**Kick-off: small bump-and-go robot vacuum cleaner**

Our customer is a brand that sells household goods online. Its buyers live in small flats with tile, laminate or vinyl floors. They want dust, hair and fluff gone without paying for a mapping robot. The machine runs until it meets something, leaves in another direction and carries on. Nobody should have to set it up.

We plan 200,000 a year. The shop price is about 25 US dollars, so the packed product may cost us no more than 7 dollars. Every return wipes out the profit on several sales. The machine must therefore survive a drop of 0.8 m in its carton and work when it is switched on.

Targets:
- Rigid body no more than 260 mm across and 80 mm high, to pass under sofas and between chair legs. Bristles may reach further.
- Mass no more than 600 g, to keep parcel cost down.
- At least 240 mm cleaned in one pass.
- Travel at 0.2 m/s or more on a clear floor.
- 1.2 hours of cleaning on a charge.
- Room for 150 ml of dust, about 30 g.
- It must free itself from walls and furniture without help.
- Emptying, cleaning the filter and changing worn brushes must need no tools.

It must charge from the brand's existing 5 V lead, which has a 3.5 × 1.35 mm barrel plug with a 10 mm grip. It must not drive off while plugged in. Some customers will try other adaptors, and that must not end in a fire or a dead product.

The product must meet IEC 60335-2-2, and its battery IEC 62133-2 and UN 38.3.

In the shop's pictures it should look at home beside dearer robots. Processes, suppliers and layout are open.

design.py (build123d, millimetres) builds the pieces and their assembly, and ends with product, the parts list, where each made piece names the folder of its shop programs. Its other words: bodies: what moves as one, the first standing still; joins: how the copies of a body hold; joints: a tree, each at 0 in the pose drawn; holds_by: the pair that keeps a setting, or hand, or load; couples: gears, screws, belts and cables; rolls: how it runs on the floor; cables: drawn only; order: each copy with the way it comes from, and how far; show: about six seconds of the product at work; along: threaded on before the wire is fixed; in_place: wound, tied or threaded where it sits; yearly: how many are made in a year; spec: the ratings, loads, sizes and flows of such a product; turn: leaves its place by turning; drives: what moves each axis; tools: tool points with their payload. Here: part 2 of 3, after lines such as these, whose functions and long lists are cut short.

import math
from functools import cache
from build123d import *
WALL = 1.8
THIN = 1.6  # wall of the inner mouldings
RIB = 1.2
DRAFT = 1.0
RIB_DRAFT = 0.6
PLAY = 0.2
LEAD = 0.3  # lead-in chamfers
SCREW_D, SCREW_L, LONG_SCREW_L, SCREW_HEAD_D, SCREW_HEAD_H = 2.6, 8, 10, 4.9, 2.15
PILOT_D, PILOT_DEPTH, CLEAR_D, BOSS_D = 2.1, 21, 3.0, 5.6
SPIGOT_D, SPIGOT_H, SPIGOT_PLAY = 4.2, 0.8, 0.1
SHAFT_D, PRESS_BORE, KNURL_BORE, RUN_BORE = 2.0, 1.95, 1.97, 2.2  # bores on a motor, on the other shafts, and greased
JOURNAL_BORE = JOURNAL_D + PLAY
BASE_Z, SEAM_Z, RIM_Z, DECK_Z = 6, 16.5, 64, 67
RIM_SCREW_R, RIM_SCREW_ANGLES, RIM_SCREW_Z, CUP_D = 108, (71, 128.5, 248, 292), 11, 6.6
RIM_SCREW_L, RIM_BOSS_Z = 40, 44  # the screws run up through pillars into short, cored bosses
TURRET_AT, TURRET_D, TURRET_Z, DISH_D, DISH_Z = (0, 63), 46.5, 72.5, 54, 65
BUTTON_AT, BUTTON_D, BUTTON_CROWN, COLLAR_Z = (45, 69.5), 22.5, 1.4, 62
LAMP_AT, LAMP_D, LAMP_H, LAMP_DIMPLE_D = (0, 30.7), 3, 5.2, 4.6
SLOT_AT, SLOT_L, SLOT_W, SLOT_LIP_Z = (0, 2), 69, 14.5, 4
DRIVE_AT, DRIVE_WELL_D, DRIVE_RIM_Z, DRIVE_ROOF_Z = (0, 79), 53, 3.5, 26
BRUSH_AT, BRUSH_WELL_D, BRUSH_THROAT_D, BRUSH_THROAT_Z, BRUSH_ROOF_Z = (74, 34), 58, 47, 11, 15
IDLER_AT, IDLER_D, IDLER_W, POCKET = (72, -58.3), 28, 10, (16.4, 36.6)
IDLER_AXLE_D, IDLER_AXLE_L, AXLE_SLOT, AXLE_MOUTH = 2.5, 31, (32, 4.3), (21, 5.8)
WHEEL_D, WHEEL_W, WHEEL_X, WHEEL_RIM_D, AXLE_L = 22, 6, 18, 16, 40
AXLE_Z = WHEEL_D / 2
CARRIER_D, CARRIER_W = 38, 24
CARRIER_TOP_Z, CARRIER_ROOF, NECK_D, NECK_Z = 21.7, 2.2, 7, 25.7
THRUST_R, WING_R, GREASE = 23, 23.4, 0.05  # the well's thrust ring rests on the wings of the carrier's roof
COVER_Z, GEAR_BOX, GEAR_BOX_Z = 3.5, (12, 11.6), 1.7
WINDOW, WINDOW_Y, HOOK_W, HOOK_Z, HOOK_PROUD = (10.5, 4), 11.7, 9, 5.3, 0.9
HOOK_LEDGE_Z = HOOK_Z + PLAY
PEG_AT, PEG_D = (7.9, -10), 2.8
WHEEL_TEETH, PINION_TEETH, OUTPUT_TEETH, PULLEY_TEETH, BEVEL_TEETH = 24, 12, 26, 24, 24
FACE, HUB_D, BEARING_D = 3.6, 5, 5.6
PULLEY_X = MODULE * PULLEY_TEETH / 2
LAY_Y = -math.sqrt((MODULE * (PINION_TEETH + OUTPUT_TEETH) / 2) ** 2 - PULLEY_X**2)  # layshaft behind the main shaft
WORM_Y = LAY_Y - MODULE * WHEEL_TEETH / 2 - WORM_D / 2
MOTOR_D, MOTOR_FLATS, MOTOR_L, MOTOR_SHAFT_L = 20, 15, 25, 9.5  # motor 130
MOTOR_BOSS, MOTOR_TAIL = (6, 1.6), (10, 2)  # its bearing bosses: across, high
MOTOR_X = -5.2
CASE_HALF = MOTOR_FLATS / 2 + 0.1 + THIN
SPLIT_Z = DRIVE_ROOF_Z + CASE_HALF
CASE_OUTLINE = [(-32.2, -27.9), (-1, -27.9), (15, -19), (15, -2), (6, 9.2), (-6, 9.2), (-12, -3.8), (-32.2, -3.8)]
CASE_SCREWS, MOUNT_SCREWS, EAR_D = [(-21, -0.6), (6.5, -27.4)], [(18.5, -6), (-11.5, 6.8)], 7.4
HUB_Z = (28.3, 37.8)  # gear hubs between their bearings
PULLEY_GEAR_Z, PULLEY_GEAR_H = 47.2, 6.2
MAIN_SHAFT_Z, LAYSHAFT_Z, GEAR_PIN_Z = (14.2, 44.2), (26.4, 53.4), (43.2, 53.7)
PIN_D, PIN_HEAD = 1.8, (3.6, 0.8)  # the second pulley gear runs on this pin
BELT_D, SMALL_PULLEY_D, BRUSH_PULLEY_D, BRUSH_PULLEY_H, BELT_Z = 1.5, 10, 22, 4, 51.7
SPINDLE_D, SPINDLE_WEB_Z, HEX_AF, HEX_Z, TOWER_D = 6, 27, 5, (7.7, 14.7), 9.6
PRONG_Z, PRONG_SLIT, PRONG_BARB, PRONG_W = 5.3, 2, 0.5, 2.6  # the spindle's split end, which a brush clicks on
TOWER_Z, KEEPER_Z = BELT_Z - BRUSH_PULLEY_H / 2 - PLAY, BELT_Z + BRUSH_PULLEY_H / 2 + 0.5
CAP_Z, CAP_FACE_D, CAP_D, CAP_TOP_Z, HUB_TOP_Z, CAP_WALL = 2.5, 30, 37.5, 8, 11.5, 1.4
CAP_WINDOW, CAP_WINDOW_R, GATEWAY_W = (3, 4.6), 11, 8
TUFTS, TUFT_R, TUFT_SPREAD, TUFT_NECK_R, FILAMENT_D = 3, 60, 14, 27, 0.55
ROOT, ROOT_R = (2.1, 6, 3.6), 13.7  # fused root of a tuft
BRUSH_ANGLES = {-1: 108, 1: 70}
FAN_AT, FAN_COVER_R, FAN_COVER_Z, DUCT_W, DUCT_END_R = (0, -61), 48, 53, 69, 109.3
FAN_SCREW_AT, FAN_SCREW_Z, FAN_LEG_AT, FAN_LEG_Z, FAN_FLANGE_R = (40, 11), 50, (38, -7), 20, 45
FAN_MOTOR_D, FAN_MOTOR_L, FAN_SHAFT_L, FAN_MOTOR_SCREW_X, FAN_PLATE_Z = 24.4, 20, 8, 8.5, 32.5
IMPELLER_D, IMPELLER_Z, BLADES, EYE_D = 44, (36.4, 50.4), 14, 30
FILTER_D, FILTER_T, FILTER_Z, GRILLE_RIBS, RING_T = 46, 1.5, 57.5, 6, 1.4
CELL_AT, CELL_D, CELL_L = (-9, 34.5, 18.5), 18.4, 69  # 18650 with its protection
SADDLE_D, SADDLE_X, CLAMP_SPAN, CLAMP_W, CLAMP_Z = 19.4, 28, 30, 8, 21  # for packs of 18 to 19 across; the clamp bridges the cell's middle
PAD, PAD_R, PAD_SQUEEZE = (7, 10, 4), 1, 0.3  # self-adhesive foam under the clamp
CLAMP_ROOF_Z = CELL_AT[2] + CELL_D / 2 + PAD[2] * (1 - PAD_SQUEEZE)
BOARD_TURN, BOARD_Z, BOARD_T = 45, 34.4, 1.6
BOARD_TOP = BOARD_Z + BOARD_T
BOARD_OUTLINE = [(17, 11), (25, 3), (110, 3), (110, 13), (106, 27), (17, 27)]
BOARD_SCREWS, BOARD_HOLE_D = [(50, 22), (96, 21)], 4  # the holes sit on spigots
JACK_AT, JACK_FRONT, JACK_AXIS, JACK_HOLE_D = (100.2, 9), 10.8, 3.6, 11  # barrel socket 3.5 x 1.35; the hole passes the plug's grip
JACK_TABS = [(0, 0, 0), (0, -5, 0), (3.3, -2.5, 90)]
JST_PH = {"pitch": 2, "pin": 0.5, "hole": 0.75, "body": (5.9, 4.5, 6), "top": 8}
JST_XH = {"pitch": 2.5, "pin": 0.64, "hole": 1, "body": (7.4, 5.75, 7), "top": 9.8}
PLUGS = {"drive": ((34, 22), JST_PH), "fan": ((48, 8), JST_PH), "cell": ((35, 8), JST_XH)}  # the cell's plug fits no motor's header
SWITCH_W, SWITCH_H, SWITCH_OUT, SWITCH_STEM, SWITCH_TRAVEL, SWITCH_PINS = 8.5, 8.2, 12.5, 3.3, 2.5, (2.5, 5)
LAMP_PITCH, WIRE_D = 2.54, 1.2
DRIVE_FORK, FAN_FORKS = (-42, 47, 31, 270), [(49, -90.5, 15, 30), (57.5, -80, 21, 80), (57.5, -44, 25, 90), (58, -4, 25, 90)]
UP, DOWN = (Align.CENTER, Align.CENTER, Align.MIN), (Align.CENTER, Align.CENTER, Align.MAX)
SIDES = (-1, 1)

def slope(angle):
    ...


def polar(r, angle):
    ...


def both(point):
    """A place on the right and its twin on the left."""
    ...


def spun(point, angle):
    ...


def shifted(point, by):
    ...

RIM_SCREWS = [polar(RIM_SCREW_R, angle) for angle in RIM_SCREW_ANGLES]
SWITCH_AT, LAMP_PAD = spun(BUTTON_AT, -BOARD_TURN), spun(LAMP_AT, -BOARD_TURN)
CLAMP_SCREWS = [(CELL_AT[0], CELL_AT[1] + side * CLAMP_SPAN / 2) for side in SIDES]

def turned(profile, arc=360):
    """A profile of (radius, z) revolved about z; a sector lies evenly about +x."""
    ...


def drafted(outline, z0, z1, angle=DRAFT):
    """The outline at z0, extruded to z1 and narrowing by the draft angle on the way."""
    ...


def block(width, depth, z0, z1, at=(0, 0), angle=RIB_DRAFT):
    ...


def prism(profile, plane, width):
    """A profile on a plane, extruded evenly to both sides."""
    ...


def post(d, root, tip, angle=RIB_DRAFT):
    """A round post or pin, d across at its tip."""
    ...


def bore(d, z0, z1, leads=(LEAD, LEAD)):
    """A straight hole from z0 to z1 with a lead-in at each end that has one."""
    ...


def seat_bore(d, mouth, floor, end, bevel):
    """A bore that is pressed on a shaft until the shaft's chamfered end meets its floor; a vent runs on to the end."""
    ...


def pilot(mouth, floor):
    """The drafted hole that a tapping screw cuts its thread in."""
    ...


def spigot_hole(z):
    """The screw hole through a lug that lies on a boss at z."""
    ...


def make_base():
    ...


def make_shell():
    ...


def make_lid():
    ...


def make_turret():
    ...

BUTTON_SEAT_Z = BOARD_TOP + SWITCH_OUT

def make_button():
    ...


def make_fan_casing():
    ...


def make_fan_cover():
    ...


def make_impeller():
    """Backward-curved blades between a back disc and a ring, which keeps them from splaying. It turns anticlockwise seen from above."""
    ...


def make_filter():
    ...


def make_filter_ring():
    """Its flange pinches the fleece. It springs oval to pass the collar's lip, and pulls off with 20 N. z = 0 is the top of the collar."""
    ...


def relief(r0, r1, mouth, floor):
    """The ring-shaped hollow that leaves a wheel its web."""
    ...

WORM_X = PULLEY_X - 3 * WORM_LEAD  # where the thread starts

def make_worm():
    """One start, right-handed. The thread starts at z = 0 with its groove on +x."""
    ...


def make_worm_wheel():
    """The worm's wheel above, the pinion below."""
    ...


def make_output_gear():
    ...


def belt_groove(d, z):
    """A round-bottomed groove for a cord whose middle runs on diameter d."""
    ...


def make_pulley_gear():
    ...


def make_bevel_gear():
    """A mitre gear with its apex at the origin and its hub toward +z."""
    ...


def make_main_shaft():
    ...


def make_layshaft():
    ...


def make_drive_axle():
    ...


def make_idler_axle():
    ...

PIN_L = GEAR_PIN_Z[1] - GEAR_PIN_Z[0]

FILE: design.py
GEAR_PIN_PROFILE = [(0, -PIN_HEAD[1]), (PIN_HEAD[0] / 2 - 0.2, -PIN_HEAD[1]), (PIN_HEAD[0] / 2, 0.2 - PIN_HEAD[1]), (PIN_HEAD[0] / 2, 0), (PIN_D / 2, 0),
                    (PIN_D / 2, PIN_L - LEAD), (PIN_D / 2 - LEAD, PIN_L), (0, PIN_L)]


@cache
def make_gear_pin():
    return turned(GEAR_PIN_PROFILE)


# ---------------------------------------------------------------- gearbox


def case_outline(inset):
    with BuildSketch() as outline:
        Polygon(*CASE_OUTLINE, align=None)
        if inset:
            offset(amount=-inset, kind=Kind.INTERSECTION)
        fillet(outline.vertices(), 2.2 - inset)
    return outline.sketch


def terminal_gap():
    """The opening in the gearbox's end wall, which seats the motor's rear boss and passes its terminals."""
    half = [(8, -2.4), (8.2, 0), (8, 2.4)]
    with BuildPart() as gap:
        with Locations((MOTOR_X - MOTOR_L - 2, WORM_Y, SPLIT_Z)):
            add(prism(half + [(-y, z) for y, z in half[::-1]], Plane.YZ, 5))
            Cylinder(MOTOR_TAIL[0] / 2 + 0.05, 5, rotation=(0, 90, 0))
    return gap.part


def case_half(way):
    """What both halves of the gearbox share: the pan, the motor's cradle and two bearings. way: 1 above the split, -1 below."""
    outer, inner = SPLIT_Z + way * CASE_HALF, SPLIT_Z + way * (CASE_HALF - THIN)
    with BuildPart() as half:
        add(drafted(case_outline(0), SPLIT_Z, outer))
        add(drafted(case_outline(THIN), SPLIT_Z, inner, RIB_DRAFT), mode=Mode.SUBTRACT)
        add(block(RIB + 0.1, 17.5, inner, SPLIT_Z, (MOTOR_X + 0.75, WORM_Y - 2.2)))
        with Locations((MOTOR_X, WORM_Y, SPLIT_Z)):  # seat of the motor's boss
            Cylinder(MOTOR_BOSS[0] / 2 + 0.05, 4, rotation=(0, 90, 0), mode=Mode.SUBTRACT)
        add(terminal_gap(), mode=Mode.SUBTRACT)
        with Locations((0, 0), (PULLEY_X, LAY_Y)):
            add(post(BEARING_D, inner, HUB_Z[way > 0] + way * PLAY, DRAFT))
    return half.part


def lugs(places, z):
    """Lugs from the gearbox's wall out to its screws."""
    with BuildPart() as part:
        with BuildSketch(Plane.XY.offset(z)):
            with Locations(*places):
                Circle(EAR_D / 2)
            for at in places:
                wall = case_outline(THIN / 2).wire().closest_points(Vertex(*at, 0))[0]
                SlotCenterPoint((wall + Vector(at)) / 2, at, EAR_D)
            add(case_outline(THIN / 2), mode=Mode.SUBTRACT)
        extrude(amount=WALL)
    return part.part


@cache
def make_gearbox_base():
    with BuildPart() as case:
        add(case_half(-1))
        add(lugs(MOUNT_SCREWS + CASE_SCREWS, SPLIT_Z - WALL))
        with Locations(*MOUNT_SCREWS):
            add(spigot_hole(SPLIT_Z - WALL), mode=Mode.SUBTRACT)
        with Locations(*CASE_SCREWS):
            add(post(BOSS_D + 1.4, SPLIT_Z - WALL, DRIVE_ROOF_Z + 1))
            add(post(SPIGOT_D - 0.2, SPLIT_Z, SPLIT_Z + SPIGOT_H, 7))
            add(pilot(SPLIT_Z + SPIGOT_H, DRIVE_ROOF_Z + 2.2), mode=Mode.SUBTRACT)
        add(bore(JOURNAL_BORE, DRIVE_ROOF_Z, HUB_Z[0] - PLAY, (0, LEAD)), mode=Mode.SUBTRACT)
        with Locations((PULLEY_X, LAY_Y)):  # open below, for the anvil that backs the layshaft
            add(bore(RUN_BORE, DRIVE_ROOF_Z, HUB_Z[0] - PLAY, (0, LEAD)), mode=Mode.SUBTRACT)
    return case.part


@cache
def make_gearbox_cover():
    top, inner, bush = SPLIT_Z + CASE_HALF, SPLIT_Z + CASE_HALF - THIN, PULLEY_GEAR_Z - PLAY
    with BuildPart() as case:
        add(case_half(1))
        add(lugs(CASE_SCREWS, SPLIT_Z))
        with Locations(*CASE_SCREWS):
            add(spigot_hole(SPLIT_Z), mode=Mode.SUBTRACT)
        add(bore(RUN_BORE, HUB_Z[1] + PLAY, top, (LEAD, 0)), mode=Mode.SUBTRACT)  # open above, for the anvil that backs the main shaft
        with Locations((PULLEY_X, LAY_Y)):  # the layshaft's bearing is straight under the pulley gear, and opens out below
            add(post(BEARING_D, top, bush))
            add(bore(JOURNAL_BORE, HUB_Z[1] + PLAY, bush, (LEAD, 0)), mode=Mode.SUBTRACT)
            add(post(JOURNAL_BORE + 0.04, HUB_Z[1] + PLAY, inner, DRAFT), mode=Mode.SUBTRACT)
        with Locations((-PULLEY_X, LAY_Y)):  # seat of the second pulley gear's pin
            add(post(HUB_D, top, bush))
            add(bore(PIN_D - SHAFT_D + KNURL_BORE, inner, bush, (0, LEAD)), mode=Mode.SUBTRACT)
    return case.part


# ---------------------------------------------------------------- carrier and wheels


def carrier_outline(inset):
    with BuildSketch() as outline:
        Circle(CARRIER_D / 2 - inset)
        Rectangle(CARRIER_W - 2 * inset, CARRIER_D, mode=Mode.INTERSECT)
    return outline.sketch


def axle_bore():
    with BuildPart() as part:
        with Locations((0, 0, AXLE_Z)):
            Cylinder(RUN_BORE / 2, CARRIER_W + 4, rotation=(0, 90, 0))
    return part.part


CARRIER_CEILING = CARRIER_TOP_Z - CARRIER_ROOF
HOOK_Y = WINDOW_Y + 0.1  # outer face of a hook at its barb
HOOK_ROOT_Y = HOOK_Y - (CARRIER_CEILING - HOOK_Z) * slope(RIB_DRAFT)


def hook_window():
    """The way of the steel that forms a barb, through the carrier's roof."""
    with BuildPart() as way:
        add(prism([(HOOK_ROOT_Y, CARRIER_TOP_Z + 1), (HOOK_ROOT_Y, CARRIER_CEILING), (HOOK_Y, HOOK_Z), (HOOK_Y + 1.5, HOOK_Z),
                   (HOOK_Y + 1.8, CARRIER_TOP_Z + 1)], Plane.YZ, HOOK_W + 1))
    return way.part


@cache
def make_carrier():
    with BuildPart() as carrier:
        flare = (CARRIER_CEILING - AXLE_Z) * slope(DRAFT)
        add(drafted(carrier_outline(-flare), CARRIER_CEILING, AXLE_Z))
        with BuildSketch(Plane.XY.offset(CARRIER_CEILING)):  # the roof and its wings
            Circle(WING_R)
            Rectangle(CARRIER_W + 2 * flare, 2 * WING_R, mode=Mode.INTERSECT)
        extrude(amount=CARRIER_ROOF)
        add(drafted(carrier_outline(THIN), AXLE_Z, CARRIER_CEILING), mode=Mode.SUBTRACT)
        add(axle_bore(), mode=Mode.SUBTRACT)
        r = NECK_D / 2
        add(turned([(0, CARRIER_TOP_Z), (r, CARRIER_TOP_Z), (r - 0.05, NECK_Z - LEAD), (r - 0.05 - LEAD, NECK_Z), (0, NECK_Z)]))
        add(bore(JOURNAL_BORE, CARRIER_CEILING, NECK_Z, (0, LEAD)), mode=Mode.SUBTRACT)
        with BuildPart(mode=Mode.PRIVATE) as hook:
            add(prism([(HOOK_ROOT_Y - 1.5, CARRIER_CEILING), (HOOK_ROOT_Y, CARRIER_CEILING), (HOOK_Y, HOOK_Z), (HOOK_Y + 0.8, HOOK_Z),
                       (HOOK_Y + 0.8, HOOK_Z - 0.5),
                       (HOOK_Y - 0.1, COVER_Z - HOOK_PROUD), (HOOK_Y - 1.1, COVER_Z - HOOK_PROUD)], Plane.YZ, HOOK_W + 1))
            add(block(HOOK_W, CARRIER_D, CARRIER_CEILING, 0), mode=Mode.INTERSECT)
        with PolarLocations(0, 2):
            add(hook.part)
            add(hook_window(), mode=Mode.SUBTRACT)
        with Locations(PEG_AT):
            add(post(PEG_D - 0.1, CARRIER_CEILING, COVER_Z + 0.8))
    return carrier.part


def gear_blister(t):
    """The box that bulges down under the axle's gear, t inside its outer face."""
    width = GEAR_BOX[0] - 0.2
    return block(width - 2 * t, GEAR_BOX[1] - 2 * t, COVER_Z + t + 0.2, GEAR_BOX_Z + t, (-width / 2, 0), 8)


@cache
def make_carrier_cover():
    floor = COVER_Z + THIN
    with BuildPart() as cover:
        add(drafted(carrier_outline(0), AXLE_Z, COVER_Z))
        with BuildPart() as blister:
            add(gear_blister(0))
            fillet(blister.faces().sort_by(Axis.Z)[0].edges().filter_by(Axis.X), 1.6)
        add(drafted(carrier_outline(THIN), AXLE_Z, floor), mode=Mode.SUBTRACT)
        add(gear_blister(THIN), mode=Mode.SUBTRACT)
        add(axle_bore(), mode=Mode.SUBTRACT)
        with PolarLocations(0, 2):  # windows, with the ledges that the hooks catch
            with Locations((0, HOOK_Y + 0.2, floor)):
                Box(WINDOW[0] + 2.4, 3.2, WALL, align=(Align.CENTER, Align.MIN, Align.MIN))
            with Locations((0, WINDOW_Y, HOOK_LEDGE_Z)):
                Box(*WINDOW, 3, align=DOWN, mode=Mode.SUBTRACT)
        with Locations(PEG_AT):
            add(bore(PEG_D + 0.1, COVER_Z, floor, (0, LEAD)), mode=Mode.SUBTRACT)
    return cover.part


KEYS, KEY_ARC, KEY_H, KEY_W = 6, 34, 0.5, 1.6  # ridges on the rim that key the tyre


def tyre_key(play):
    r, half = WHEEL_RIM_D / 2, KEY_W / 2 + play
    return turned([(r - 0.3, -half), (r, -half), (r + KEY_H + play, KEY_H - half), (r + KEY_H + play, half - KEY_H), (r, half), (r - 0.3, half)],
                  KEY_ARC + 2 * math.degrees(play / r))


@cache
def make_drive_wheel():
    """z = 0 is the wheel's middle; its boss points to the carrier, at -z, and its outer face is closed."""
    r, side, inner = WHEEL_RIM_D / 2, WHEEL_W / 2 - 0.4, CARRIER_W / 2 + PLAY - WHEEL_X
    with BuildPart() as wheel:
        Cylinder(r, 2 * side)
        chamfer(wheel.edges().filter_by(GeomType.CIRCLE), LEAD)
        with PolarLocations(0, KEYS, 180 / KEYS):
            add(tyre_key(0))
        add(relief(HUB_D / 2, r - 1.4, -side, side - 1.4), mode=Mode.SUBTRACT)
        add(post(HUB_D - 0.2, -side, inner, DRAFT))
        add(post(HUB_D, side, side + 0.6, 20))
        add(seat_bore(KNURL_BORE, inner, AXLE_L / 2 - WHEEL_X, side + 0.6, LEAD), mode=Mode.SUBTRACT)
    return wheel.part


@cache
def make_tyre():
    r, side = WHEEL_RIM_D / 2 - 0.04, WHEEL_W / 2
    with BuildPart() as tyre:
        with BuildSketch(Plane.XZ) as section:
            Polygon((r, -side), (WHEEL_D / 2, -side), (WHEEL_D / 2, side), (r, side), align=None)
            fillet(section.vertices().group_by(Axis.X)[-1], 2.5)
        revolve(axis=Axis.Z)
        with PolarLocations(0, KEYS, 180 / KEYS):
            add(tyre_key(0.05), mode=Mode.SUBTRACT)
    return tyre.part


@cache
def make_idler():
    r, side, hub = IDLER_D / 2, IDLER_W / 2, POCKET[0] / 2 - 0.6
    with BuildPart() as idler:
        with BuildSketch(Plane.XZ) as section:
            with BuildLine():
                ThreePointArc((r - 1.4, -side), (r, 0), (r - 1.4, side))
                Polyline((r - 1.4, side), (0, side), (0, -side), (r - 1.4, -side))
            make_face()
            fillet(section.vertices().group_by(Axis.X)[-1], 1.2)
        revolve(axis=Axis.Z)
        for way in SIDES:
            add(turned([(3, way * side), (r - 3.2, way * side), (r - 3.3, way * 0.9), (3.1, way * 0.9)]), mode=Mode.SUBTRACT)
            add(post(5.8, way * side, way * hub, DRAFT))
            add(post(IDLER_AXLE_D + PLAY, way * hub, 0), mode=Mode.SUBTRACT)
            add(turned([(0, way * hub), (IDLER_AXLE_D / 2 + 0.5, way * hub), (0, way * (hub - IDLER_AXLE_D / 2 - 0.5))]), mode=Mode.SUBTRACT)
    return idler.part


# ---------------------------------------------------------------- brushes


def hexagon(across_flats, z0, z1):
    with BuildPart() as part:
        with BuildSketch(Plane.XY.offset(z0)):
            RegularPolygon(across_flats / 2, 6, major_radius=False)
        extrude(amount=z1 - z0)
    return part.part


@cache
def make_brush_pulley():
    """A spoked pulley on a hollow spindle. Its hexagon is split into two barbed prongs: a brush goes on with 15 N and off with 25."""
    under, top, r = BELT_Z - BRUSH_PULLEY_H / 2, BELT_Z + BRUSH_PULLEY_H / 2, BRUSH_PULLEY_D / 2
    with BuildPart() as pulley:
        with Locations((0, 0, under)):
            Cylinder(r + 1.2, BRUSH_PULLEY_H, align=UP)
        add(belt_groove(BRUSH_PULLEY_D, BELT_Z), mode=Mode.SUBTRACT)
        with BuildSketch(Plane.XY.offset(top)):
            Circle(r - 2.2)
            Circle(3.4, mode=Mode.SUBTRACT)
            with PolarLocations(0, 2, angular_range=180):
                Rectangle(2 * r, RIB, mode=Mode.SUBTRACT)
        extrude(amount=1.4 - BRUSH_PULLEY_H, mode=Mode.SUBTRACT)
        add(post(SPINDLE_D, under, HEX_Z[1]))
        with BuildPart() as drive:
            add(hexagon(HEX_AF, PRONG_Z, HEX_Z[1]))
            chamfer(drive.edges().group_by(Axis.Z)[0], LEAD)
        flat, nose = HEX_AF / 2, HEX_Z[0] - PRONG_BARB
        with PolarLocations(0, 2):
            add(prism([(flat - 0.2, HEX_Z[0]), (flat, HEX_Z[0]), (flat + PRONG_BARB, nose), (flat + PRONG_BARB, nose - 0.3), (flat - 0.2, PRONG_Z + LEAD)],
                      Plane.YZ, PRONG_W))
        add(block(2 * SPINDLE_D, PRONG_SLIT + 0.2, PRONG_Z, HEX_Z[1] - 0.4), mode=Mode.SUBTRACT)
        add(post(3, top, SPINDLE_WEB_Z + 0.8), mode=Mode.SUBTRACT)
        add(post(2.2, PRONG_Z, SPINDLE_WEB_Z - 0.8), mode=Mode.SUBTRACT)
    return pulley.part


CAP_FLOOR = CAP_Z + CAP_WALL
CAP_HOOK_R = CAP_WINDOW_R - CAP_WINDOW[0] / 2
CAP_HOOK_Z = HUB_TOP_Z + PLAY


def cap_dish(t):
    return turned([(0, CAP_Z + t), (CAP_FACE_D / 2 - t / 2, CAP_Z + t), (CAP_D / 2 - t, CAP_TOP_Z - 0.8 + t / 2), (CAP_D / 2 - t, CAP_TOP_Z), (0, CAP_TOP_Z)])


def gateway():
    """The notch in the cap's cone through which a tuft leaves."""
    return block(10, GATEWAY_W, CAP_FLOOR, CAP_TOP_Z + 1, (CAP_FACE_D / 2 + 3, 0), -DRAFT)


def cap_window():
    """A window in the cap's face, and the way of the steel that forms the barb above it."""
    r, wide = CAP_HOOK_R, CAP_WINDOW[0]
    return prism([(r, CAP_Z - 1), (r, CAP_FLOOR), (r + 0.1, CAP_HOOK_Z), (r + 1.5, CAP_HOOK_Z), (r + wide, CAP_FLOOR),
                  (r + wide, CAP_Z - 1)], Plane.XZ, CAP_WINDOW[1])


@cache
def make_brush_cap():
    r = CAP_HOOK_R
    with BuildPart() as cap:
        add(cap_dish(0))
        add(cap_dish(CAP_WALL), mode=Mode.SUBTRACT)
        with BuildPart(mode=Mode.PRIVATE) as hook:
            add(prism([(r - RIB, CAP_FLOOR), (r, CAP_FLOOR), (r + 0.1, CAP_HOOK_Z), (r + 0.7, CAP_HOOK_Z), (r + 0.7, CAP_HOOK_Z + 0.4),
                       (r, CAP_HOOK_Z + 1.9), (r - 0.9, CAP_HOOK_Z + 1.9)], Plane.XZ, 6))
            add(block(CAP_D, CAP_WINDOW[1] - 0.4, CAP_FLOOR, BRUSH_ROOF_Z), mode=Mode.INTERSECT)
        with PolarLocations(0, TUFTS):
            add(hook.part)
            add(cap_window(), mode=Mode.SUBTRACT)
            add(gateway(), mode=Mode.SUBTRACT)
    return cap.part


@cache
def make_brush_hub():
    r, under, foot = CAP_D / 2, HUB_TOP_Z - CAP_WALL, CAP_FLOOR + 0.1
    with BuildPart() as hub:
        add(turned([(0, under), (r - CAP_WALL - 0.1, under), (r - CAP_WALL, CAP_TOP_Z), (r, CAP_TOP_Z), (r - 0.1, HUB_TOP_Z - 0.5),
                    (r - 0.6, HUB_TOP_Z), (0, HUB_TOP_Z)]))
        # socket for the spindle's hexagon
        add(post(8.4, under, HEX_Z[0]))
        add(post(8.4, HUB_TOP_Z, HEX_Z[1]))
        with BuildSketch(mode=Mode.PRIVATE) as socket:
            RegularPolygon((HEX_AF + PLAY) / 2, 6, major_radius=False)
        add(drafted(socket.sketch, HEX_Z[0], HEX_Z[1], -RIB_DRAFT), mode=Mode.SUBTRACT)
        add(turned([(0, HEX_Z[1] - 1), (HEX_AF / 2 - 0.3, HEX_Z[1] - 1), (HEX_AF / 2 + 0.4, HEX_Z[1]), (0, HEX_Z[1])]), mode=Mode.SUBTRACT)
        with BuildPart(mode=Mode.PRIVATE) as clamp:  # a pocket with a lead-in holds the root of a tuft until the cap shuts it in
            add(block(ROOT[0] + 2.9, GATEWAY_W - 0.3, under, foot, (ROOT_R, 0)))
            add(block(ROOT[0] + 0.2, 10, foot, CAP_FLOOR + ROOT[2], (ROOT_R, 0)), mode=Mode.SUBTRACT)
            add(block(ROOT[0] + 1, 10, foot, foot + 1, (ROOT_R, 0), 30), mode=Mode.SUBTRACT)
            add(block(4, 4.4, foot, CAP_FLOOR + ROOT[2], (ROOT_R + 2, 0)), mode=Mode.SUBTRACT)
        with PolarLocations(0, TUFTS):
            add(clamp.part)
            with Locations((CAP_HOOK_R + 0.2, 0, HUB_TOP_Z)):
                Box(2.2, CAP_WINDOW[1], CAP_WALL, align=(Align.MAX, Align.CENTER, Align.MAX), mode=Mode.SUBTRACT)
    return hub.part


@cache
def make_tuft():
    """A bought bundle of nylon filaments with a fused root."""
    middle, neck_z = CAP_FLOOR + ROOT[2] / 2, 3.7
    rows = [(-1.05, 8), (0, 9), (1.05, 8)]
    with BuildPart() as tuft:
        with Locations((ROOT_R, 0, middle)):
            Box(*ROOT)
        for x, z, half in ((ROOT_R, middle, 1.8), (CAP_D / 2 - 2, middle, 2), (TUFT_NECK_R, neck_z, 3.7)):
            with BuildSketch(Plane.YZ.offset(x)):
                with Locations((0, z)):
                    RectangleRounded(2 * half, 3.2, 1.1)
        loft(ruled=True)
        filaments = []
        for rise, count in rows:
            for k in range(count):
                across = (k - (count - 1) / 2) / 4
                start = Vector(TUFT_NECK_R - 0.5, across * 2.9, neck_z + rise)
                end = Vector(*polar(TUFT_R - 0.3 - 1.5 * (k % 2), math.degrees(across * TUFT_SPREAD / 2 / TUFT_R)), FILAMENT_D / 2 + max(rise, 0))
                filaments.append(Solid.make_cylinder(FILAMENT_D / 2, (end - start).length, Plane(start, z_dir=end - start)))
        add(filaments)
    return tuft.part


LAYSHAFT_AT = shifted(DRIVE_AT, (PULLEY_X, LAY_Y))
BELT_SPAN = math.dist(LAYSHAFT_AT, BRUSH_AT)
BELT_ANGLE = math.degrees(math.atan2(BRUSH_AT[1] - LAYSHAFT_AT[1], BRUSH_AT[0] - LAYSHAFT_AT[0]))


@cache
def make_belt():
    r1, r2 = SMALL_PULLEY_D / 2, BRUSH_PULLEY_D / 2
    a = math.asin((r1 - r2) / BELT_SPAN)
    top1, top2 = (r1 * math.sin(a), r1 * math.cos(a)), (BELT_SPAN + r2 * math.sin(a), r2 * math.cos(a))
    with BuildPart() as belt:
        with BuildLine() as middle:
            Line(top1, top2)
            ThreePointArc(top2, (BELT_SPAN + r2, 0), (top2[0], -top2[1]))
            Line((top2[0], -top2[1]), (top1[0], -top1[1]))
            ThreePointArc((top1[0], -top1[1]), (-r1, 0), top1)
        with BuildSketch(Plane(origin=(*top1, 0), z_dir=(math.cos(a), -math.sin(a), 0))):
            Circle(BELT_D / 2)
        sweep(path=middle.wire())
    return belt.part


# ---------------------------------------------------------------- cell, board and bought parts


def clamp_bridge(t, width):
    """The room under the cell clamp, grown by t."""
    foot, roof = SADDLE_D / 2 + PLAY + t, CLAMP_ROOF_Z + t
    half = [(foot, CLAMP_Z), (foot - 0.2, roof - 3.6 - 0.6 * t), (PAD[1] / 2 + 1 + 0.4 * t, roof)]
    return prism(half + [(-y, z) for y, z in half[::-1]], Plane.YZ, width)


@cache
def make_cell_clamp():
    """A bridge across the cell, whose axis is x. It touches the cell only through its pad."""
    with BuildPart() as clamp:
        with BuildSketch(Plane.XY.offset(CLAMP_Z)):
            SlotCenterToCenter(CLAMP_SPAN, CLAMP_W, rotation=90)
        extrude(amount=WALL)
        with BuildPart():
            add(clamp_bridge(THIN, CLAMP_W))
            add(block(CLAMP_W - 0.4, CLAMP_SPAN, CLAMP_Z, CLAMP_Z + CELL_D), mode=Mode.INTERSECT)
        add(clamp_bridge(0, CELL_L), mode=Mode.SUBTRACT)
        with GridLocations(0, CLAMP_SPAN, 1, 2):
            add(spigot_hole(CLAMP_Z), mode=Mode.SUBTRACT)
    return clamp.part


@cache
def make_cell_pad():
    with BuildPart() as pad:
        with BuildSketch():
            RectangleRounded(*PAD[:2], PAD_R)
        extrude(amount=PAD[2])
    return pad.part


@cache
def make_board():
    with BuildPart() as board:
        with BuildSketch():
            Polygon(*BOARD_OUTLINE, align=None)
            with Locations(*BOARD_SCREWS):
                Circle(BOARD_HOLE_D / 2, mode=Mode.SUBTRACT)
            with Locations(SWITCH_AT):
                with GridLocations(*SWITCH_PINS, 3, 2):
                    Circle(0.45, mode=Mode.SUBTRACT)
            with Locations(LAMP_PAD):
                with GridLocations(LAMP_PITCH, 0, 2, 1):
                    Circle(0.45, mode=Mode.SUBTRACT)
            for at, series in PLUGS.values():
                with Locations(at):
                    with GridLocations(series["pitch"], 0, 2, 1):
                        Circle(series["hole"] / 2, mode=Mode.SUBTRACT)
            with Locations(Location(JACK_AT, 90)):
                with Locations(*[Location((x, y), turn) for x, y, turn in JACK_TABS]):
                    SlotOverall(2, 0.8, mode=Mode.SUBTRACT)
        extrude(amount=BOARD_T)
    return board.part


def pan_screw(d, length, head_d, head_h, point):
    with BuildPart() as screw:
        add(turned([(0, -length), (d / 2 - point[0], -length), (d / 2, point[1] - length), (d / 2, 0), (head_d / 2, 0), (head_d / 2, head_h), (0, head_h)]))
        fillet(screw.edges().filter_by(GeomType.CIRCLE).sort_by(Axis.Z)[-1], 0.45 * head_h)
        with PolarLocations(0, 2, angular_range=180):  # cross recess
            add(prism([(-0.28 * head_d, head_h), (0.28 * head_d, head_h), (0.3, 0.3 * head_h), (-0.3, 0.3 * head_h)], Plane.XZ, 0.22 * d), mode=Mode.SUBTRACT)
    return screw.part


@cache
def make_screw():
    return pan_screw(SCREW_D, SCREW_L, SCREW_HEAD_D, SCREW_HEAD_H, (1.05, 2.1))


@cache
def make_long_screw():
    return pan_screw(SCREW_D, LONG_SCREW_L, SCREW_HEAD_D, SCREW_HEAD_H, (1.05, 2.1))


@cache
def make_rim_screw():
    return pan_screw(SCREW_D, RIM_SCREW_L, SCREW_HEAD_D, SCREW_HEAD_H, (1.05, 2.1))


@cache
def make_motor_screw():
    return pan_screw(2, 4, 4, 1.6, (0.25, 0.25))


TERMINAL = 0.33  # a terminal's distance from the axis, in can diameters


def motor_can(d, flats, length, cap, front, rear, tab):
    """A brushed motor with its front at z = 0 and its can below."""
    with BuildPart() as motor:
        for top, less, long in ((0, 0, length - cap), (cap - length, 1, cap)):
            with BuildSketch(Plane.XY.offset(top)):
                Circle((d - less) / 2)
                if flats:
                    Rectangle(d + 1, flats - less, mode=Mode.INTERSECT)
            extrude(amount=-long)
        fillet(motor.faces().sort_by(Axis.Z)[-1].edges(), 0.9)
        Cylinder(front[0] / 2, front[1], align=UP)
        Cylinder(SHAFT_D / 2 + 0.02, 2 * front[1] + 2, mode=Mode.SUBTRACT)
        with Locations((0, 0, -length)):
            Cylinder(rear[0] / 2, rear[1], align=DOWN)
        with Locations(*both((d * TERMINAL, 0, -length))):
            Box(0.4, d / 10, tab, align=DOWN)
    return motor.part


def motor_shaft(out, boss_h):
    with BuildPart() as shaft:
        with Locations((0, 0, out)):
            Cylinder(SHAFT_D / 2, out + boss_h + 0.9, align=DOWN)
        chamfer(shaft.edges().group_by(Axis.Z)[-1], 0.2)
    return shaft.part


@cache
def make_drive_motor():
    return motor_can(MOTOR_D, MOTOR_FLATS, MOTOR_L, 5, MOTOR_BOSS, MOTOR_TAIL, 3)


@cache
def make_drive_motor_shaft():
    return motor_shaft(MOTOR_SHAFT_L, MOTOR_BOSS[1])


@cache
def make_fan_motor():
    with BuildPart() as motor:
        add(motor_can(FAN_MOTOR_D, None, FAN_MOTOR_L, 2.5, (6, 1.2), (6, 1.2), 2.5))
        with Locations(*both((FAN_MOTOR_SCREW_X, 0))):
            Cylinder(1, 3, align=DOWN, mode=Mode.SUBTRACT)
    return motor.part


@cache
def make_fan_motor_shaft():
    return motor_shaft(FAN_SHAFT_L, 1.2)


@cache
def make_cell():
    with BuildPart() as cell:
        Cylinder(CELL_D / 2, CELL_L)
        fillet(cell.edges().filter_by(GeomType.CIRCLE), 0.8)
    return cell.part


@cache
def make_switch():
    with BuildPart() as body:
        Box(SWITCH_W, SWITCH_W, SWITCH_H, align=UP)
        chamfer(body.faces().sort_by(Axis.Z)[-1].edges(), 0.3)
        with Locations((0, 0, SWITCH_H)):
            Box(SWITCH_STEM + 0.2, SWITCH_STEM + 0.2, 3, mode=Mode.SUBTRACT)
        with Locations((0, 0, SWITCH_H - 0.7)):  # room for the stem's foot, which the lip above holds in
            Box(SWITCH_STEM + 1.2, SWITCH_STEM + 1.2, SWITCH_TRAVEL + 1.1, align=DOWN, mode=Mode.SUBTRACT)
        with GridLocations(*SWITCH_PINS, 3, 2):
            Box(0.6, 0.3, 3.5, align=DOWN)
    return body.part


@cache
def make_switch_stem():
    with BuildPart() as stem:
        with Locations((0, 0, SWITCH_H - 1.75)):
            Box(SWITCH_STEM + 1, SWITCH_STEM + 1, 1, align=UP)
            Box(SWITCH_STEM, SWITCH_STEM, SWITCH_OUT - SWITCH_H + 1.75, align=UP)
        chamfer(stem.faces().sort_by(Axis.Z)[-1].edges(), 0.3)
    return stem.part


@cache
def make_lamp():
    """A 3 mm LED on a spacer sleeve."""
    tip = DECK_Z - 0.1 - BOARD_TOP
    with BuildPart() as lamp:
        Cylinder(2.2, tip - LAMP_H, align=UP)
        Cylinder(1.9, tip - LAMP_H + 1, align=UP)
        Cylinder(LAMP_D / 2, tip, align=UP)
        fillet(lamp.edges().filter_by(GeomType.CIRCLE).sort_by(Axis.Z)[-1], 1.4)
        with GridLocations(LAMP_PITCH, 0, 2, 1):
            Box(0.5, 0.5, 3, align=DOWN)
    return lamp.part


@cache
def make_jack():
    """Barrel socket 3.5 x 1.35; the plug enters from -y."""
    with BuildPart() as jack:
        with Locations((0, -JACK_FRONT, 0)):
            Box(6.4, 2.5, 6.5, align=(Align.CENTER, Align.MIN, Align.MIN))
            Box(6.4, 11.5, JACK_AXIS, align=(Align.CENTER, Align.MIN, Align.MIN))
        with Locations(Location((0, -JACK_FRONT, JACK_AXIS), (-90, 0, 0))):
            Cylinder(2.6, 11.5, align=UP)
            Cylinder(1.95, 8.5, align=UP, mode=Mode.SUBTRACT)
            with Locations((0, 0, 1)):
                Cylinder(0.65, 8, align=UP)
        with Locations(*[Location((x, y, 0.5), (0, 0, turn)) for x, y, turn in JACK_TABS]):
            Box(1.6, 0.3, 3.5, align=DOWN)
    return jack.part

def jst_header(series):
    """A header of two pins, with a key slot."""
    wide, deep, high = series["body"]
    with BuildPart() as header:
        with Locations((0, -0.55, 0)):
            Box(wide, deep, high, align=UP)
            with Locations((0, 0, 1.5)):
                Box(wide - 1, deep - 1, high, align=UP, mode=Mode.SUBTRACT)
            with Locations((0, deep / 2 - 0.25, 2.5)):
                Box(1.2, 1, high, align=UP, mode=Mode.SUBTRACT)
        with GridLocations(series["pitch"], 0, 2, 1):
            Box(series["pin"], series["pin"], 3.4, align=DOWN)
    return header.part


def jst_plug(series):
    """A plug of two poles, with its key."""
    (wide, deep, _), top = series["body"], series["top"]
    with BuildPart() as plug:
        with Locations((0, -0.55, top)):
            Box(wide - 0.96, deep - 1.05, top - 1.5, align=DOWN)
            Box(wide - 0.1, deep - 0.1, 1.2, align=DOWN)
            with Locations((0, deep / 2 - 0.35, 0)):
                Box(1, 0.6, top - 3, align=DOWN)
    return plug.part


@cache
def make_header():
    return jst_header(JST_PH)


@cache
def make_plug():
    return jst_plug(JST_PH)


@cache
def make_cell_header():
    return jst_header(JST_XH)


@cache
def make_cell_plug():
    return jst_plug(JST_XH)


# ---------------------------------------------------------------- assembly


def meshing(line, angle, teeth, mate_teeth):
    """The angle of a gear that lies in direction line from a gear standing at angle."""
    return line + 180 - (angle - line) * teeth / mate_teeth + 180 / mate_teeth


ALONG_X = Rot(0, 90, 0)
GEARBOX, FAN = Pos(*DRIVE_AT), Pos(*FAN_AT)
MOTOR = GEARBOX * Pos(MOTOR_X, WORM_Y, SPLIT_Z) * ALONG_X * Rot(0, 0, 90)
AXLE = GEARBOX * Pos(0, 0, AXLE_Z)
WHEELS = [AXLE * Pos(side * WHEEL_X, 0, 0) * Rot(0, side * 90, 0) for side in SIDES]
IDLERS = [Pos(*at, IDLER_D / 2) * ALONG_X for at in both(IDLER_AT)]
BRUSHES = [Pos(*at) * Rot(0, 0, BRUSH_ANGLES[side]) for side, at in zip(SIDES, both(BRUSH_AT))]
BELTS = [Pos(*at, BELT_Z) * Rot(0, 0, angle) for at, angle in zip(both(LAYSHAFT_AT), (180 - BELT_ANGLE, BELT_ANGLE))]
BOARD = Pos(0, 0, BOARD_Z) * Rot(0, 0, BOARD_TURN)
ON_BOARD = BOARD * Pos(0, 0, BOARD_T)
OUTPUT_ANGLE = meshing(math.degrees(math.atan2(-LAY_Y, -PULLEY_X)), 0, PINION_TEETH, OUTPUT_TEETH)

if __name__ == "__main__":
    assembly = Compound(children=[
        Location() * make_base(),  # Base-1
        Location() * make_shell(),  # Shell-1
        Location() * make_lid(),  # Lid-1
        Pos(*TURRET_AT) * make_turret(),  # Turret-1
        Pos(*BUTTON_AT) * Rot(0, 0, BOARD_TURN) * make_button(),  # Button-1
        *[Pos(*at, RIM_SCREW_Z) * Rot(180, 0, 0) * make_rim_screw() for at in RIM_SCREWS],  # Rim screw
        FAN * make_fan_casing(),  # Fan casing-1
        FAN * make_fan_cover(),  # Fan cover-1
        FAN * Pos(0, 0, FAN_PLATE_Z) * make_fan_motor(),  # Fan motor-1
        FAN * Pos(0, 0, FAN_PLATE_Z) * make_fan_motor_shaft(),  # Fan motor shaft-1
        *[FAN * Pos(*at, FAN_PLATE_Z + THIN) * make_motor_screw() for at in both((FAN_MOTOR_SCREW_X, 0))],  # Motor screw
        FAN * Pos(0, 0, IMPELLER_Z[0]) * make_impeller(),  # Impeller-1
        FAN * Pos(0, 0, FILTER_Z) * make_filter(),  # Filter-1
        FAN * Pos(0, 0, FILTER_Z) * make_filter_ring(),  # Filter ring-1
        *[FAN * Pos(*at, FAN_LEG_Z + WALL) * make_screw() for at in both(FAN_LEG_AT)],  # Casing screw
        *[FAN * Pos(*at, FAN_SCREW_Z) * make_screw() for at in both(FAN_SCREW_AT)],  # Cover screw
        GEARBOX * make_gearbox_base(),  # Gearbox base-1
        GEARBOX * make_gearbox_cover(),  # Gearbox cover-1
        *[GEARBOX * Pos(*at, SPLIT_Z + WALL) * make_screw() for at in CASE_SCREWS],  # Gearbox screw
        *[GEARBOX * Pos(*at, SPLIT_Z) * make_screw() for at in MOUNT_SCREWS],  # Mount screw
        MOTOR * make_drive_motor(),  # Drive motor-1
        MOTOR * make_drive_motor_shaft(),  # Drive motor shaft-1
        MOTOR * Pos(0, 0, WORM_X - MOTOR_X) * make_worm(),  # Worm-1
        Pos(*LAYSHAFT_AT, LAYSHAFT_Z[0]) * make_layshaft(),  # Layshaft-1
        Pos(*LAYSHAFT_AT, HUB_Z[0]) * make_worm_wheel(),  # Worm wheel-1
        GEARBOX * Pos(0, 0, MAIN_SHAFT_Z[0]) * make_main_shaft(),  # Main shaft-1
        GEARBOX * Pos(0, 0, HUB_Z[0]) * Rot(0, 0, OUTPUT_ANGLE) * make_output_gear(),  # Output gear-1
        GEARBOX * Pos(-PULLEY_X, LAY_Y, GEAR_PIN_Z[1]) * Rot(180, 0, 0) * make_gear_pin(),  # Gear pin-1
        GEARBOX * Pos(-PULLEY_X, LAY_Y, PULLEY_GEAR_Z) * Rot(0, 0, 180 / PULLEY_TEETH) * make_pulley_gear(),  # Pulley gear-1
        Pos(*LAYSHAFT_AT, PULLEY_GEAR_Z) * make_pulley_gear(),  # Pulley gear-2
        GEARBOX * make_carrier(),  # Carrier-1
        GEARBOX * make_carrier_cover(),  # Carrier cover-1
        AXLE * Rot(0, 0, 180 / BEVEL_TEETH) * make_bevel_gear(),  # Bevel gear-1
        AXLE * Rot(0, -90, 0) * make_bevel_gear(),  # Bevel gear-2
        AXLE * ALONG_X * Pos(0, 0, -AXLE_L / 2) * make_drive_axle(),  # Drive axle-1
        *[place * make_drive_wheel() for place in WHEELS],  # Drive wheel
        *[place * make_tyre() for place in WHEELS],  # Tyre
        *[place * make_idler() for place in IDLERS],  # Idler
        *[place * Pos(0, 0, -IDLER_AXLE_L / 2) * make_idler_axle() for place in IDLERS],  # Idler axle
        *[place * make_brush_pulley() for place in BRUSHES],  # Brush pulley
        *[place * make_brush_hub() for place in BRUSHES],  # Brush hub
        *[place * make_brush_cap() for place in BRUSHES],  # Brush cap
        *[place * Rot(0, 0, k * 360 / TUFTS) * make_tuft() for place in BRUSHES for k in range(TUFTS)],  # Tuft
        *[place * make_belt() for place in BELTS],  # Belt
        Pos(*CELL_AT) * ALONG_X * make_cell(),  # Cell-1
        Pos(*CELL_AT[:2]) * make_cell_clamp(),  # Cell clamp-1
        Pos(*CELL_AT[:2], CLAMP_ROOF_Z - PAD[2]) * make_cell_pad(),  # Cell pad-1
        *[Pos(*at, CLAMP_Z + WALL) * make_screw() for at in CLAMP_SCREWS],  # Clamp screw
        BOARD * make_board(),  # Board-1
        *[ON_BOARD * Pos(*at) * make_long_screw() for at in BOARD_SCREWS],  # Board screw
        ON_BOARD * Pos(*SWITCH_AT) * make_switch(),  # Switch-1
        ON_BOARD * Pos(*SWITCH_AT) * make_switch_stem(),  # Switch stem-1
        ON_BOARD * Pos(*LAMP_PAD) * make_lamp(),  # Lamp-1
        ON_BOARD * Pos(*JACK_AT) * Rot(0, 0, 90) * make_jack(),  # Charging socket-1
        *[ON_BOARD * Pos(*PLUGS[motor][0]) * make_header() for motor in ("drive", "fan")],  # Header
        *[ON_BOARD * Pos(*PLUGS[motor][0]) * make_plug() for motor in ("drive", "fan")],  # Plug
        ON_BOARD * Pos(*PLUGS["cell"][0]) * make_cell_header(),  # Cell header-1
        ON_BOARD * Pos(*PLUGS["cell"][0]) * make_cell_plug(),  # Cell plug-1
    ])


def lead(finish, stations):
    """A wire through its stations; each is a place, or a place and the direction in which the wire passes it."""
    places = [station[0] if len(station) == 2 else station for station in stations]
    ways = [station[1] if len(station) == 2 else (Vector(places[k + 1]) - Vector(places[k - 1])).normalized() for k, station in enumerate(stations)]
    return {"d": WIRE_D, "finish": finish, "through": [["chassis", list(at), list(way)] for at, way in zip(places, ways)]}


def into_plug(plug, side, way):
    """The arch by which a wire comes down into its plug; way: 1 from the right, -1 from the left."""
    at, series = PLUGS[plug]
    x, y = spun(shifted(at, (side * series["pitch"] / 2, 0)), BOARD_TURN)
    top = BOARD_TOP + series["top"]
    return [(x + way * 7, y, top + 7), ((x, y, top), (0, 0, -1))]


def in_fork(fork, side):
    x, y, z, heading = fork
    return (*shifted((x, y), polar(side * WIRE_D / 2, heading + 90)), z), (*polar(1, heading), 0)


def wire_pair(side, finish):
    """One wire of each pair, from its terminal to its plug, clear of the belts and outside the dust well."""
    apart, tail = side * 0.9, MOTOR_X - MOTOR_L - 3
    drive_y, fan_z = DRIVE_AT[1] + WORM_Y - side * MOTOR_D * TERMINAL, FAN_PLATE_Z - FAN_MOTOR_L - 1.6
    drive = [((tail, drive_y, SPLIT_Z), (-1, 0, 0)), in_fork(DRIVE_FORK, side), (-32, 37 + apart, 34), (-14, 38 + apart, 44), *into_plug("drive", side, -1)]
    cell = [((CELL_AT[0] + CELL_L / 2, CELL_AT[1] + 2 * apart, CELL_AT[2] + 4), (1, 0, 0)), (41, 32 + 2 * apart, 30), (38, 29 + apart, 44),
            *into_plug("cell", side, 1)]
    fan = [((side * FAN_MOTOR_D * TERMINAL, FAN_AT[1] - FAN_MOTOR_D / 20, fan_z), (0, -1, 0)), (side * 4, -72, fan_z), (10 + apart, -86 + apart, fan_z),
           (26, -93 + apart, fan_z), (38, -93 + apart, fan_z), *[in_fork(fork, side) for fork in FAN_FORKS],
           (56 - apart, 10, 26), (50 - apart, 22, 32), (45 - apart, 33 + apart, 46), *into_plug("fan", side, 1)]
    return [lead(finish, wire) for wire in (drive, cell, fan)]


def copies(name, count):
    return [f"{name}-{k + 1}" for k in range(count)]


def made(name, material, finish, **more):
    return {name: {"folder": name.lower().replace(" ", "_"), "material": material, "finish": finish, **more}}


def unit(names, bought, **more):
    return {name: {"bought": bought, "material": material, "finish": finish, "grams": grams, **more} for name, material, finish, grams in names}


def hinge(name, on, moves, at, axis, **more):
    return {"name": name, "type": "hinge", "on": on, "moves": moves, "at": at, "axis": axis, **more}


def put(names, way=(0, 0, 1), travel=60, **more):
    return {"put": [names] if isinstance(names, str) else names, "from": way, "travel": travel, **more}


X, Y, Z, BELOW, LEFT = (1, 0, 0), (0, 1, 0), (0, 0, 1), (0, 0, -1), (-1, 0, 0)
GREY, DARK, BLACK, WHITE = "#6f7278 plastic", "#35363c plastic", "#232428 plastic", "white plastic"
ACETAL, WIRE_STEEL, HARD_STEEL = "acetal (POM)", "cold-heading steel C10C", "bolt steel 23MnB4"
# At 3.7 V the drive motor gives 0.7 mN m at 10,500 rpm and stalls at 3.7 mN m. The worm (24:1, 48 %) makes that 8 mN m on the layshaft.
# The brushes take half of it, at 200 rpm in opposite senses; the rest is 8 mN m at 200 rpm on the wheels, or 0.23 m/s.
# Rolling needs 2 mN m. The nose weighs 2.2 N, so the thrust ring drags with 5 mN m greased and 15 dry, and holds the heading.
# At 9,600 rpm and 2 litres a second the impeller takes 0.94 mN m and gives about 200 Pa. The air leaves the chimney at 5 m/s,
# but enters the slot at 3: like all sweepers of this kind it lifts dust, fluff and hair, and leaves coarse grit.
MOTOR_RPM, MOTOR_RATED, MOTOR_STALL = 10500, 0.0007, 0.0037
FAN_RPM, FAN_RATED, FAN_STALL = 9600, 0.001, 0.005
LID_TILT, SWITCH_LATCHED = 12, 1.5
DRIVE_MOTOR, FAN_MOTOR = ["Drive motor-1", "Drive motor shaft-1"], ["Fan motor-1", "Fan motor shaft-1"]
HEADERS, LEAD_PLUGS = [*copies("Header", 2), "Cell header-1"], [*copies("Plug", 2), "Cell plug-1"]

product = {
    "name": "Bump-and-go robot sweeper",
    "yearly": 200000,
    "pieces": {
        **made("Base", "ABS", DARK),
        **made("Shell", "ABS", GREY),
        **made("Lid", "ABS", GREY),
        **made("Turret", "ABS", GREY),
        **made("Button", "ABS", GREY),
        **made("Fan casing", "ABS", BLACK),
        **made("Fan cover", "ABS", BLACK),
        **made("Impeller", "PP", "#dfe2e4 plastic"),
        **made("Filter", "felt", "light grey felt"),
        **made("Filter ring", "ABS", BLACK),
        **made("Gearbox base", "ABS", BLACK),
        **made("Gearbox cover", "ABS", BLACK),
        **made("Worm", ACETAL, WHITE),
        **made("Worm wheel", "PA6", WHITE),
        **made("Output gear", ACETAL, WHITE),
        **made("Pulley gear", ACETAL, WHITE),
        **made("Bevel gear", ACETAL, WHITE),
        **made("Main shaft", HARD_STEEL, "nickel"),
        **made("Layshaft", WIRE_STEEL, "nickel"),
        **made("Gear pin", WIRE_STEEL, "nickel"),
        **made("Drive axle", HARD_STEEL, "nickel"),
        **made("Idler axle", WIRE_STEEL, "nickel"),
        **made("Carrier", "ABS", BLACK),
        **made("Carrier cover", "ABS", DARK),
        **made("Drive wheel", "ABS", BLACK),
        **made("Tyre", "TPE", "black rubber"),
        **made("Idler", "PP", BLACK),
        **made("Brush pulley", ACETAL, BLACK),
        **made("Brush hub", "ABS", BLACK),
        **made("Brush cap", "ABS", DARK),
        **made("Cell clamp", "ABS", BLACK),
        **made("Cell pad", "foam", "black foam"),
        **made("Board", "FR4", "green"),
        **unit([("Tuft", "nylon", "black plastic", 0.5)], "brush tuft of nylon filament with fused root, 47 long", flexible=True),
        **unit([("Belt", "silicone", "white rubber", 0.4)], "round silicone belt 1.5 mm, endless, 180 long"),  # stretched 14 %; slips at 13 mN m on a brush
        **unit([("Drive motor", "steel", "zinc steel", 16.6), ("Drive motor shaft", "steel", "steel", 0.27)],
               "small brushed DC motor 130, 3.7 V, 1.5 W, 13000 rpm, knurled shaft"),
        **unit([("Fan motor", "steel", "zinc steel", 28)], "small brushed DC motor 320, 3.7 V, 1.7 W, 12000 rpm, knurled shaft",
               threads=[{"male": False, "d": 2, "pitch": 0.4, "from": [x, 0, 0], "to": [x, 0, -3]} for x, _ in both((FAN_MOTOR_SCREW_X, 0))]),
        **unit([("Fan motor shaft", "steel", "steel", 0.25)], "small brushed DC motor 320, 3.7 V, 1.7 W, 12000 rpm, knurled shaft"),
        **unit([("Cell", "steel", "blue plastic", 38)], "lithium-ion cell pack 18650, 3.7 V 1200 mAh, with protection circuit, its thermistor, and two leads"),
        **unit([("Switch", "pa66", "black plastic", 0.97), ("Switch stem", "pom", WHITE, 0.13)], "PCB latching push switch 8.5 x 8.5, self-locking"),
        **unit([("Lamp", "epoxy", "clear", 0.5)], "red LED 3 mm, 2 V 5 mA, clear lens, on a spacer"),
        **unit([("Charging socket", "pbt", "black plastic", 0.57)], "DC barrel socket 3.5 x 1.35, for boards, 12 V 1 A"),
        **unit([("Header", "pa66", WHITE, 0.12)], "JST PH header B2B-PH-K, 2 pins, 2 A"),
        **unit([("Plug", "pa66", WHITE, 0.12)], "JST PH plug PHR-2, 2 poles, 2 A"),
        **unit([("Cell header", "pa66", WHITE, 0.25)], "JST XH header B2B-XH-A, 2 pins, 3 A"),
        **unit([("Cell plug", "pa66", WHITE, 0.25)], "JST XH plug XHP-2, 2 poles, 3 A"),
        **{f"{place} screw": {"bought": f"TAPPING {SCREW_D}x{SCREW_L}"} for place in ("Casing", "Cover", "Gearbox", "Mount", "Clamp")},
        "Board screw": {"bought": f"TAPPING {SCREW_D}x{LONG_SCREW_L}"},
        "Rim screw": {"bought": f"TAPPING {SCREW_D}x{RIM_SCREW_L}"},
        "Motor screw": {"bought": "ISO7045 M2x4"},  # bought with a nylon locking patch, which the standard's name lacks
    },
    "bodies": {
        "chassis": ["Base-1"],
        "carrier": ["Carrier-1", "Carrier cover-1"],
        "wheels": ["Drive axle-1", "Bevel gear-2", *copies("Drive wheel", 2), *copies("Tyre", 2)],
        "main shaft": ["Main shaft-1", "Output gear-1", "Bevel gear-1"],
        "layshaft": ["Layshaft-1", "Worm wheel-1", "Pulley gear-2"],
        "second gear": ["Pulley gear-1"],
        "rotor": ["Drive motor shaft-1", "Worm-1"],
        "left brush": ["Brush pulley-1", "Brush hub-1", "Brush cap-1", *copies("Tuft", 6)[:3]],
        "right brush": ["Brush pulley-2", "Brush hub-2", "Brush cap-2", *copies("Tuft", 6)[3:]],
        "left idler": ["Idler-1"],
        "right idler": ["Idler-2"],
        "fan": ["Fan motor shaft-1", "Impeller-1"],
        "button": ["Button-1", "Switch stem-1"],
    },
    "joins": [
        ["Lid-1", "Shell-1", "snap"], ["Turret-1", "Shell-1", "snap"], ["Carrier cover-1", "Carrier-1", "snap"], ["Filter ring-1", "Fan cover-1", "snap"],
        ["Impeller-1", "Fan motor shaft-1", "press"], ["Worm-1", "Drive motor shaft-1", "press"],
        ["Worm wheel-1", "Layshaft-1", "press"], ["Pulley gear-2", "Layshaft-1", "press"], ["Gear pin-1", "Gearbox cover-1", "press"],
        ["Output gear-1", "Main shaft-1", "press"], ["Bevel gear-1", "Main shaft-1", "press"], ["Bevel gear-2", "Drive axle-1", "press"],
        ["Button-1", "Switch stem-1", "press"], ["Cell pad-1", "Cell clamp-1", "glue"],
        *[join for k in (1, 2) for join in (
            [f"Drive wheel-{k}", "Drive axle-1", "press"], [f"Tyre-{k}", f"Drive wheel-{k}", "press"], [f"Idler axle-{k}", "Base-1", "snap"],
            [f"Brush hub-{k}", f"Brush pulley-{k}", "snap"], [f"Brush cap-{k}", f"Brush hub-{k}", "snap"])],
        *[[part, "Board-1", "solder"] for part in ("Switch-1", "Lamp-1", "Charging socket-1", *HEADERS)],
        *[[plug, header, "press"] for plug, header in zip(LEAD_PLUGS, HEADERS)],
    ],
    "joints": [
        # The carrier hangs on the main shaft, and the mitre gears make the two a differential: while the wheels roll freely the
        # carrier stands still and the shaft turns in it; when they are blocked, the shaft swings the whole carrier round.
        # The carrier also runs in the base's collar and under its thrust ring; only their friction and the tyres' sets its heading.
        # The swivel's angle is counted from the main shaft, so that the heading is main shaft minus swivel
        hinge("main shaft", "chassis", "main shaft", (*DRIVE_AT, SPLIT_Z), BELOW),
        hinge("swivel", "main shaft", "carrier", (*DRIVE_AT, CARRIER_TOP_Z), Z),
        hinge("wheels", "carrier", "wheels", (*DRIVE_AT, AXLE_Z), LEFT),
        hinge("layshaft", "chassis", "layshaft", (*LAYSHAFT_AT, SPLIT_Z), Z),
        hinge("second gear", "chassis", "second gear", (*both(LAYSHAFT_AT)[0], PULLEY_GEAR_Z), BELOW),
        hinge("rotor", "chassis", "rotor", (MOTOR_X, DRIVE_AT[1] + WORM_Y, SPLIT_Z), LEFT),
        hinge("left brush", "chassis", "left brush", (*both(BRUSH_AT)[0], TOWER_Z), BELOW),
        hinge("right brush", "chassis", "right brush", (*BRUSH_AT, TOWER_Z), Z),
        hinge("left idler", "chassis", "left idler", (*both(IDLER_AT)[0], IDLER_D / 2), LEFT),
        hinge("right idler", "chassis", "right idler", (*IDLER_AT, IDLER_D / 2), LEFT),
        hinge("fan", "chassis", "fan", (*FAN_AT, FAN_PLATE_Z), Z),
        {"name": "button", "type": "slide", "on": "chassis", "moves": "button", "at": (*BUTTON_AT, BUTTON_SEAT_Z), "axis": BELOW, "range": [0, SWITCH_TRAVEL],
         "holds_by": ["Switch stem-1", "Switch-1"]},
    ],
    "couples": [
        {"follows": "layshaft", "drive": "rotor", "ratio": 1 / WHEEL_TEETH, "between": ["Worm wheel-1", "Worm-1"]},
        {"follows": "main shaft", "drive": "layshaft", "ratio": PINION_TEETH / OUTPUT_TEETH, "between": ["Output gear-1", "Worm wheel-1"]},
        {"follows": "wheels", "drive": "swivel", "ratio": 1, "between": ["Bevel gear-2", "Bevel gear-1"]},
        {"follows": "second gear", "drive": "layshaft", "ratio": 1, "between": ["Pulley gear-1", "Pulley gear-2"]},
        {"follows": "left brush", "drive": "second gear", "between": ["Brush pulley-1", "Pulley gear-1"], "belt": "Belt-1"},
        {"follows": "right brush", "drive": "layshaft", "between": ["Brush pulley-2", "Pulley gear-2"], "belt": "Belt-2"},
    ],
    "drives": [  # wheels, swivel and both brushes share one motor, so their drive is listed once, at its rotor
        {"joint": "rotor", "by": DRIVE_MOTOR, "rated": MOTOR_RATED, "peak": MOTOR_STALL, "speed": 6 * MOTOR_RPM},
        {"joint": "fan", "by": FAN_MOTOR, "rated": FAN_RATED, "peak": FAN_STALL, "speed": 6 * FAN_RPM},
    ],
    "tools": [{"on": "Base-1", "at": (*SLOT_AT, SLOT_LIP_Z), "payload_kg": 0.03}],
    "rolls": {"along": Y, "wheels": [["wheels", *copies("Tyre", 2)], ["left idler", "Idler-1"], ["right idler", "Idler-2"]], "driven_by": "wheels"},
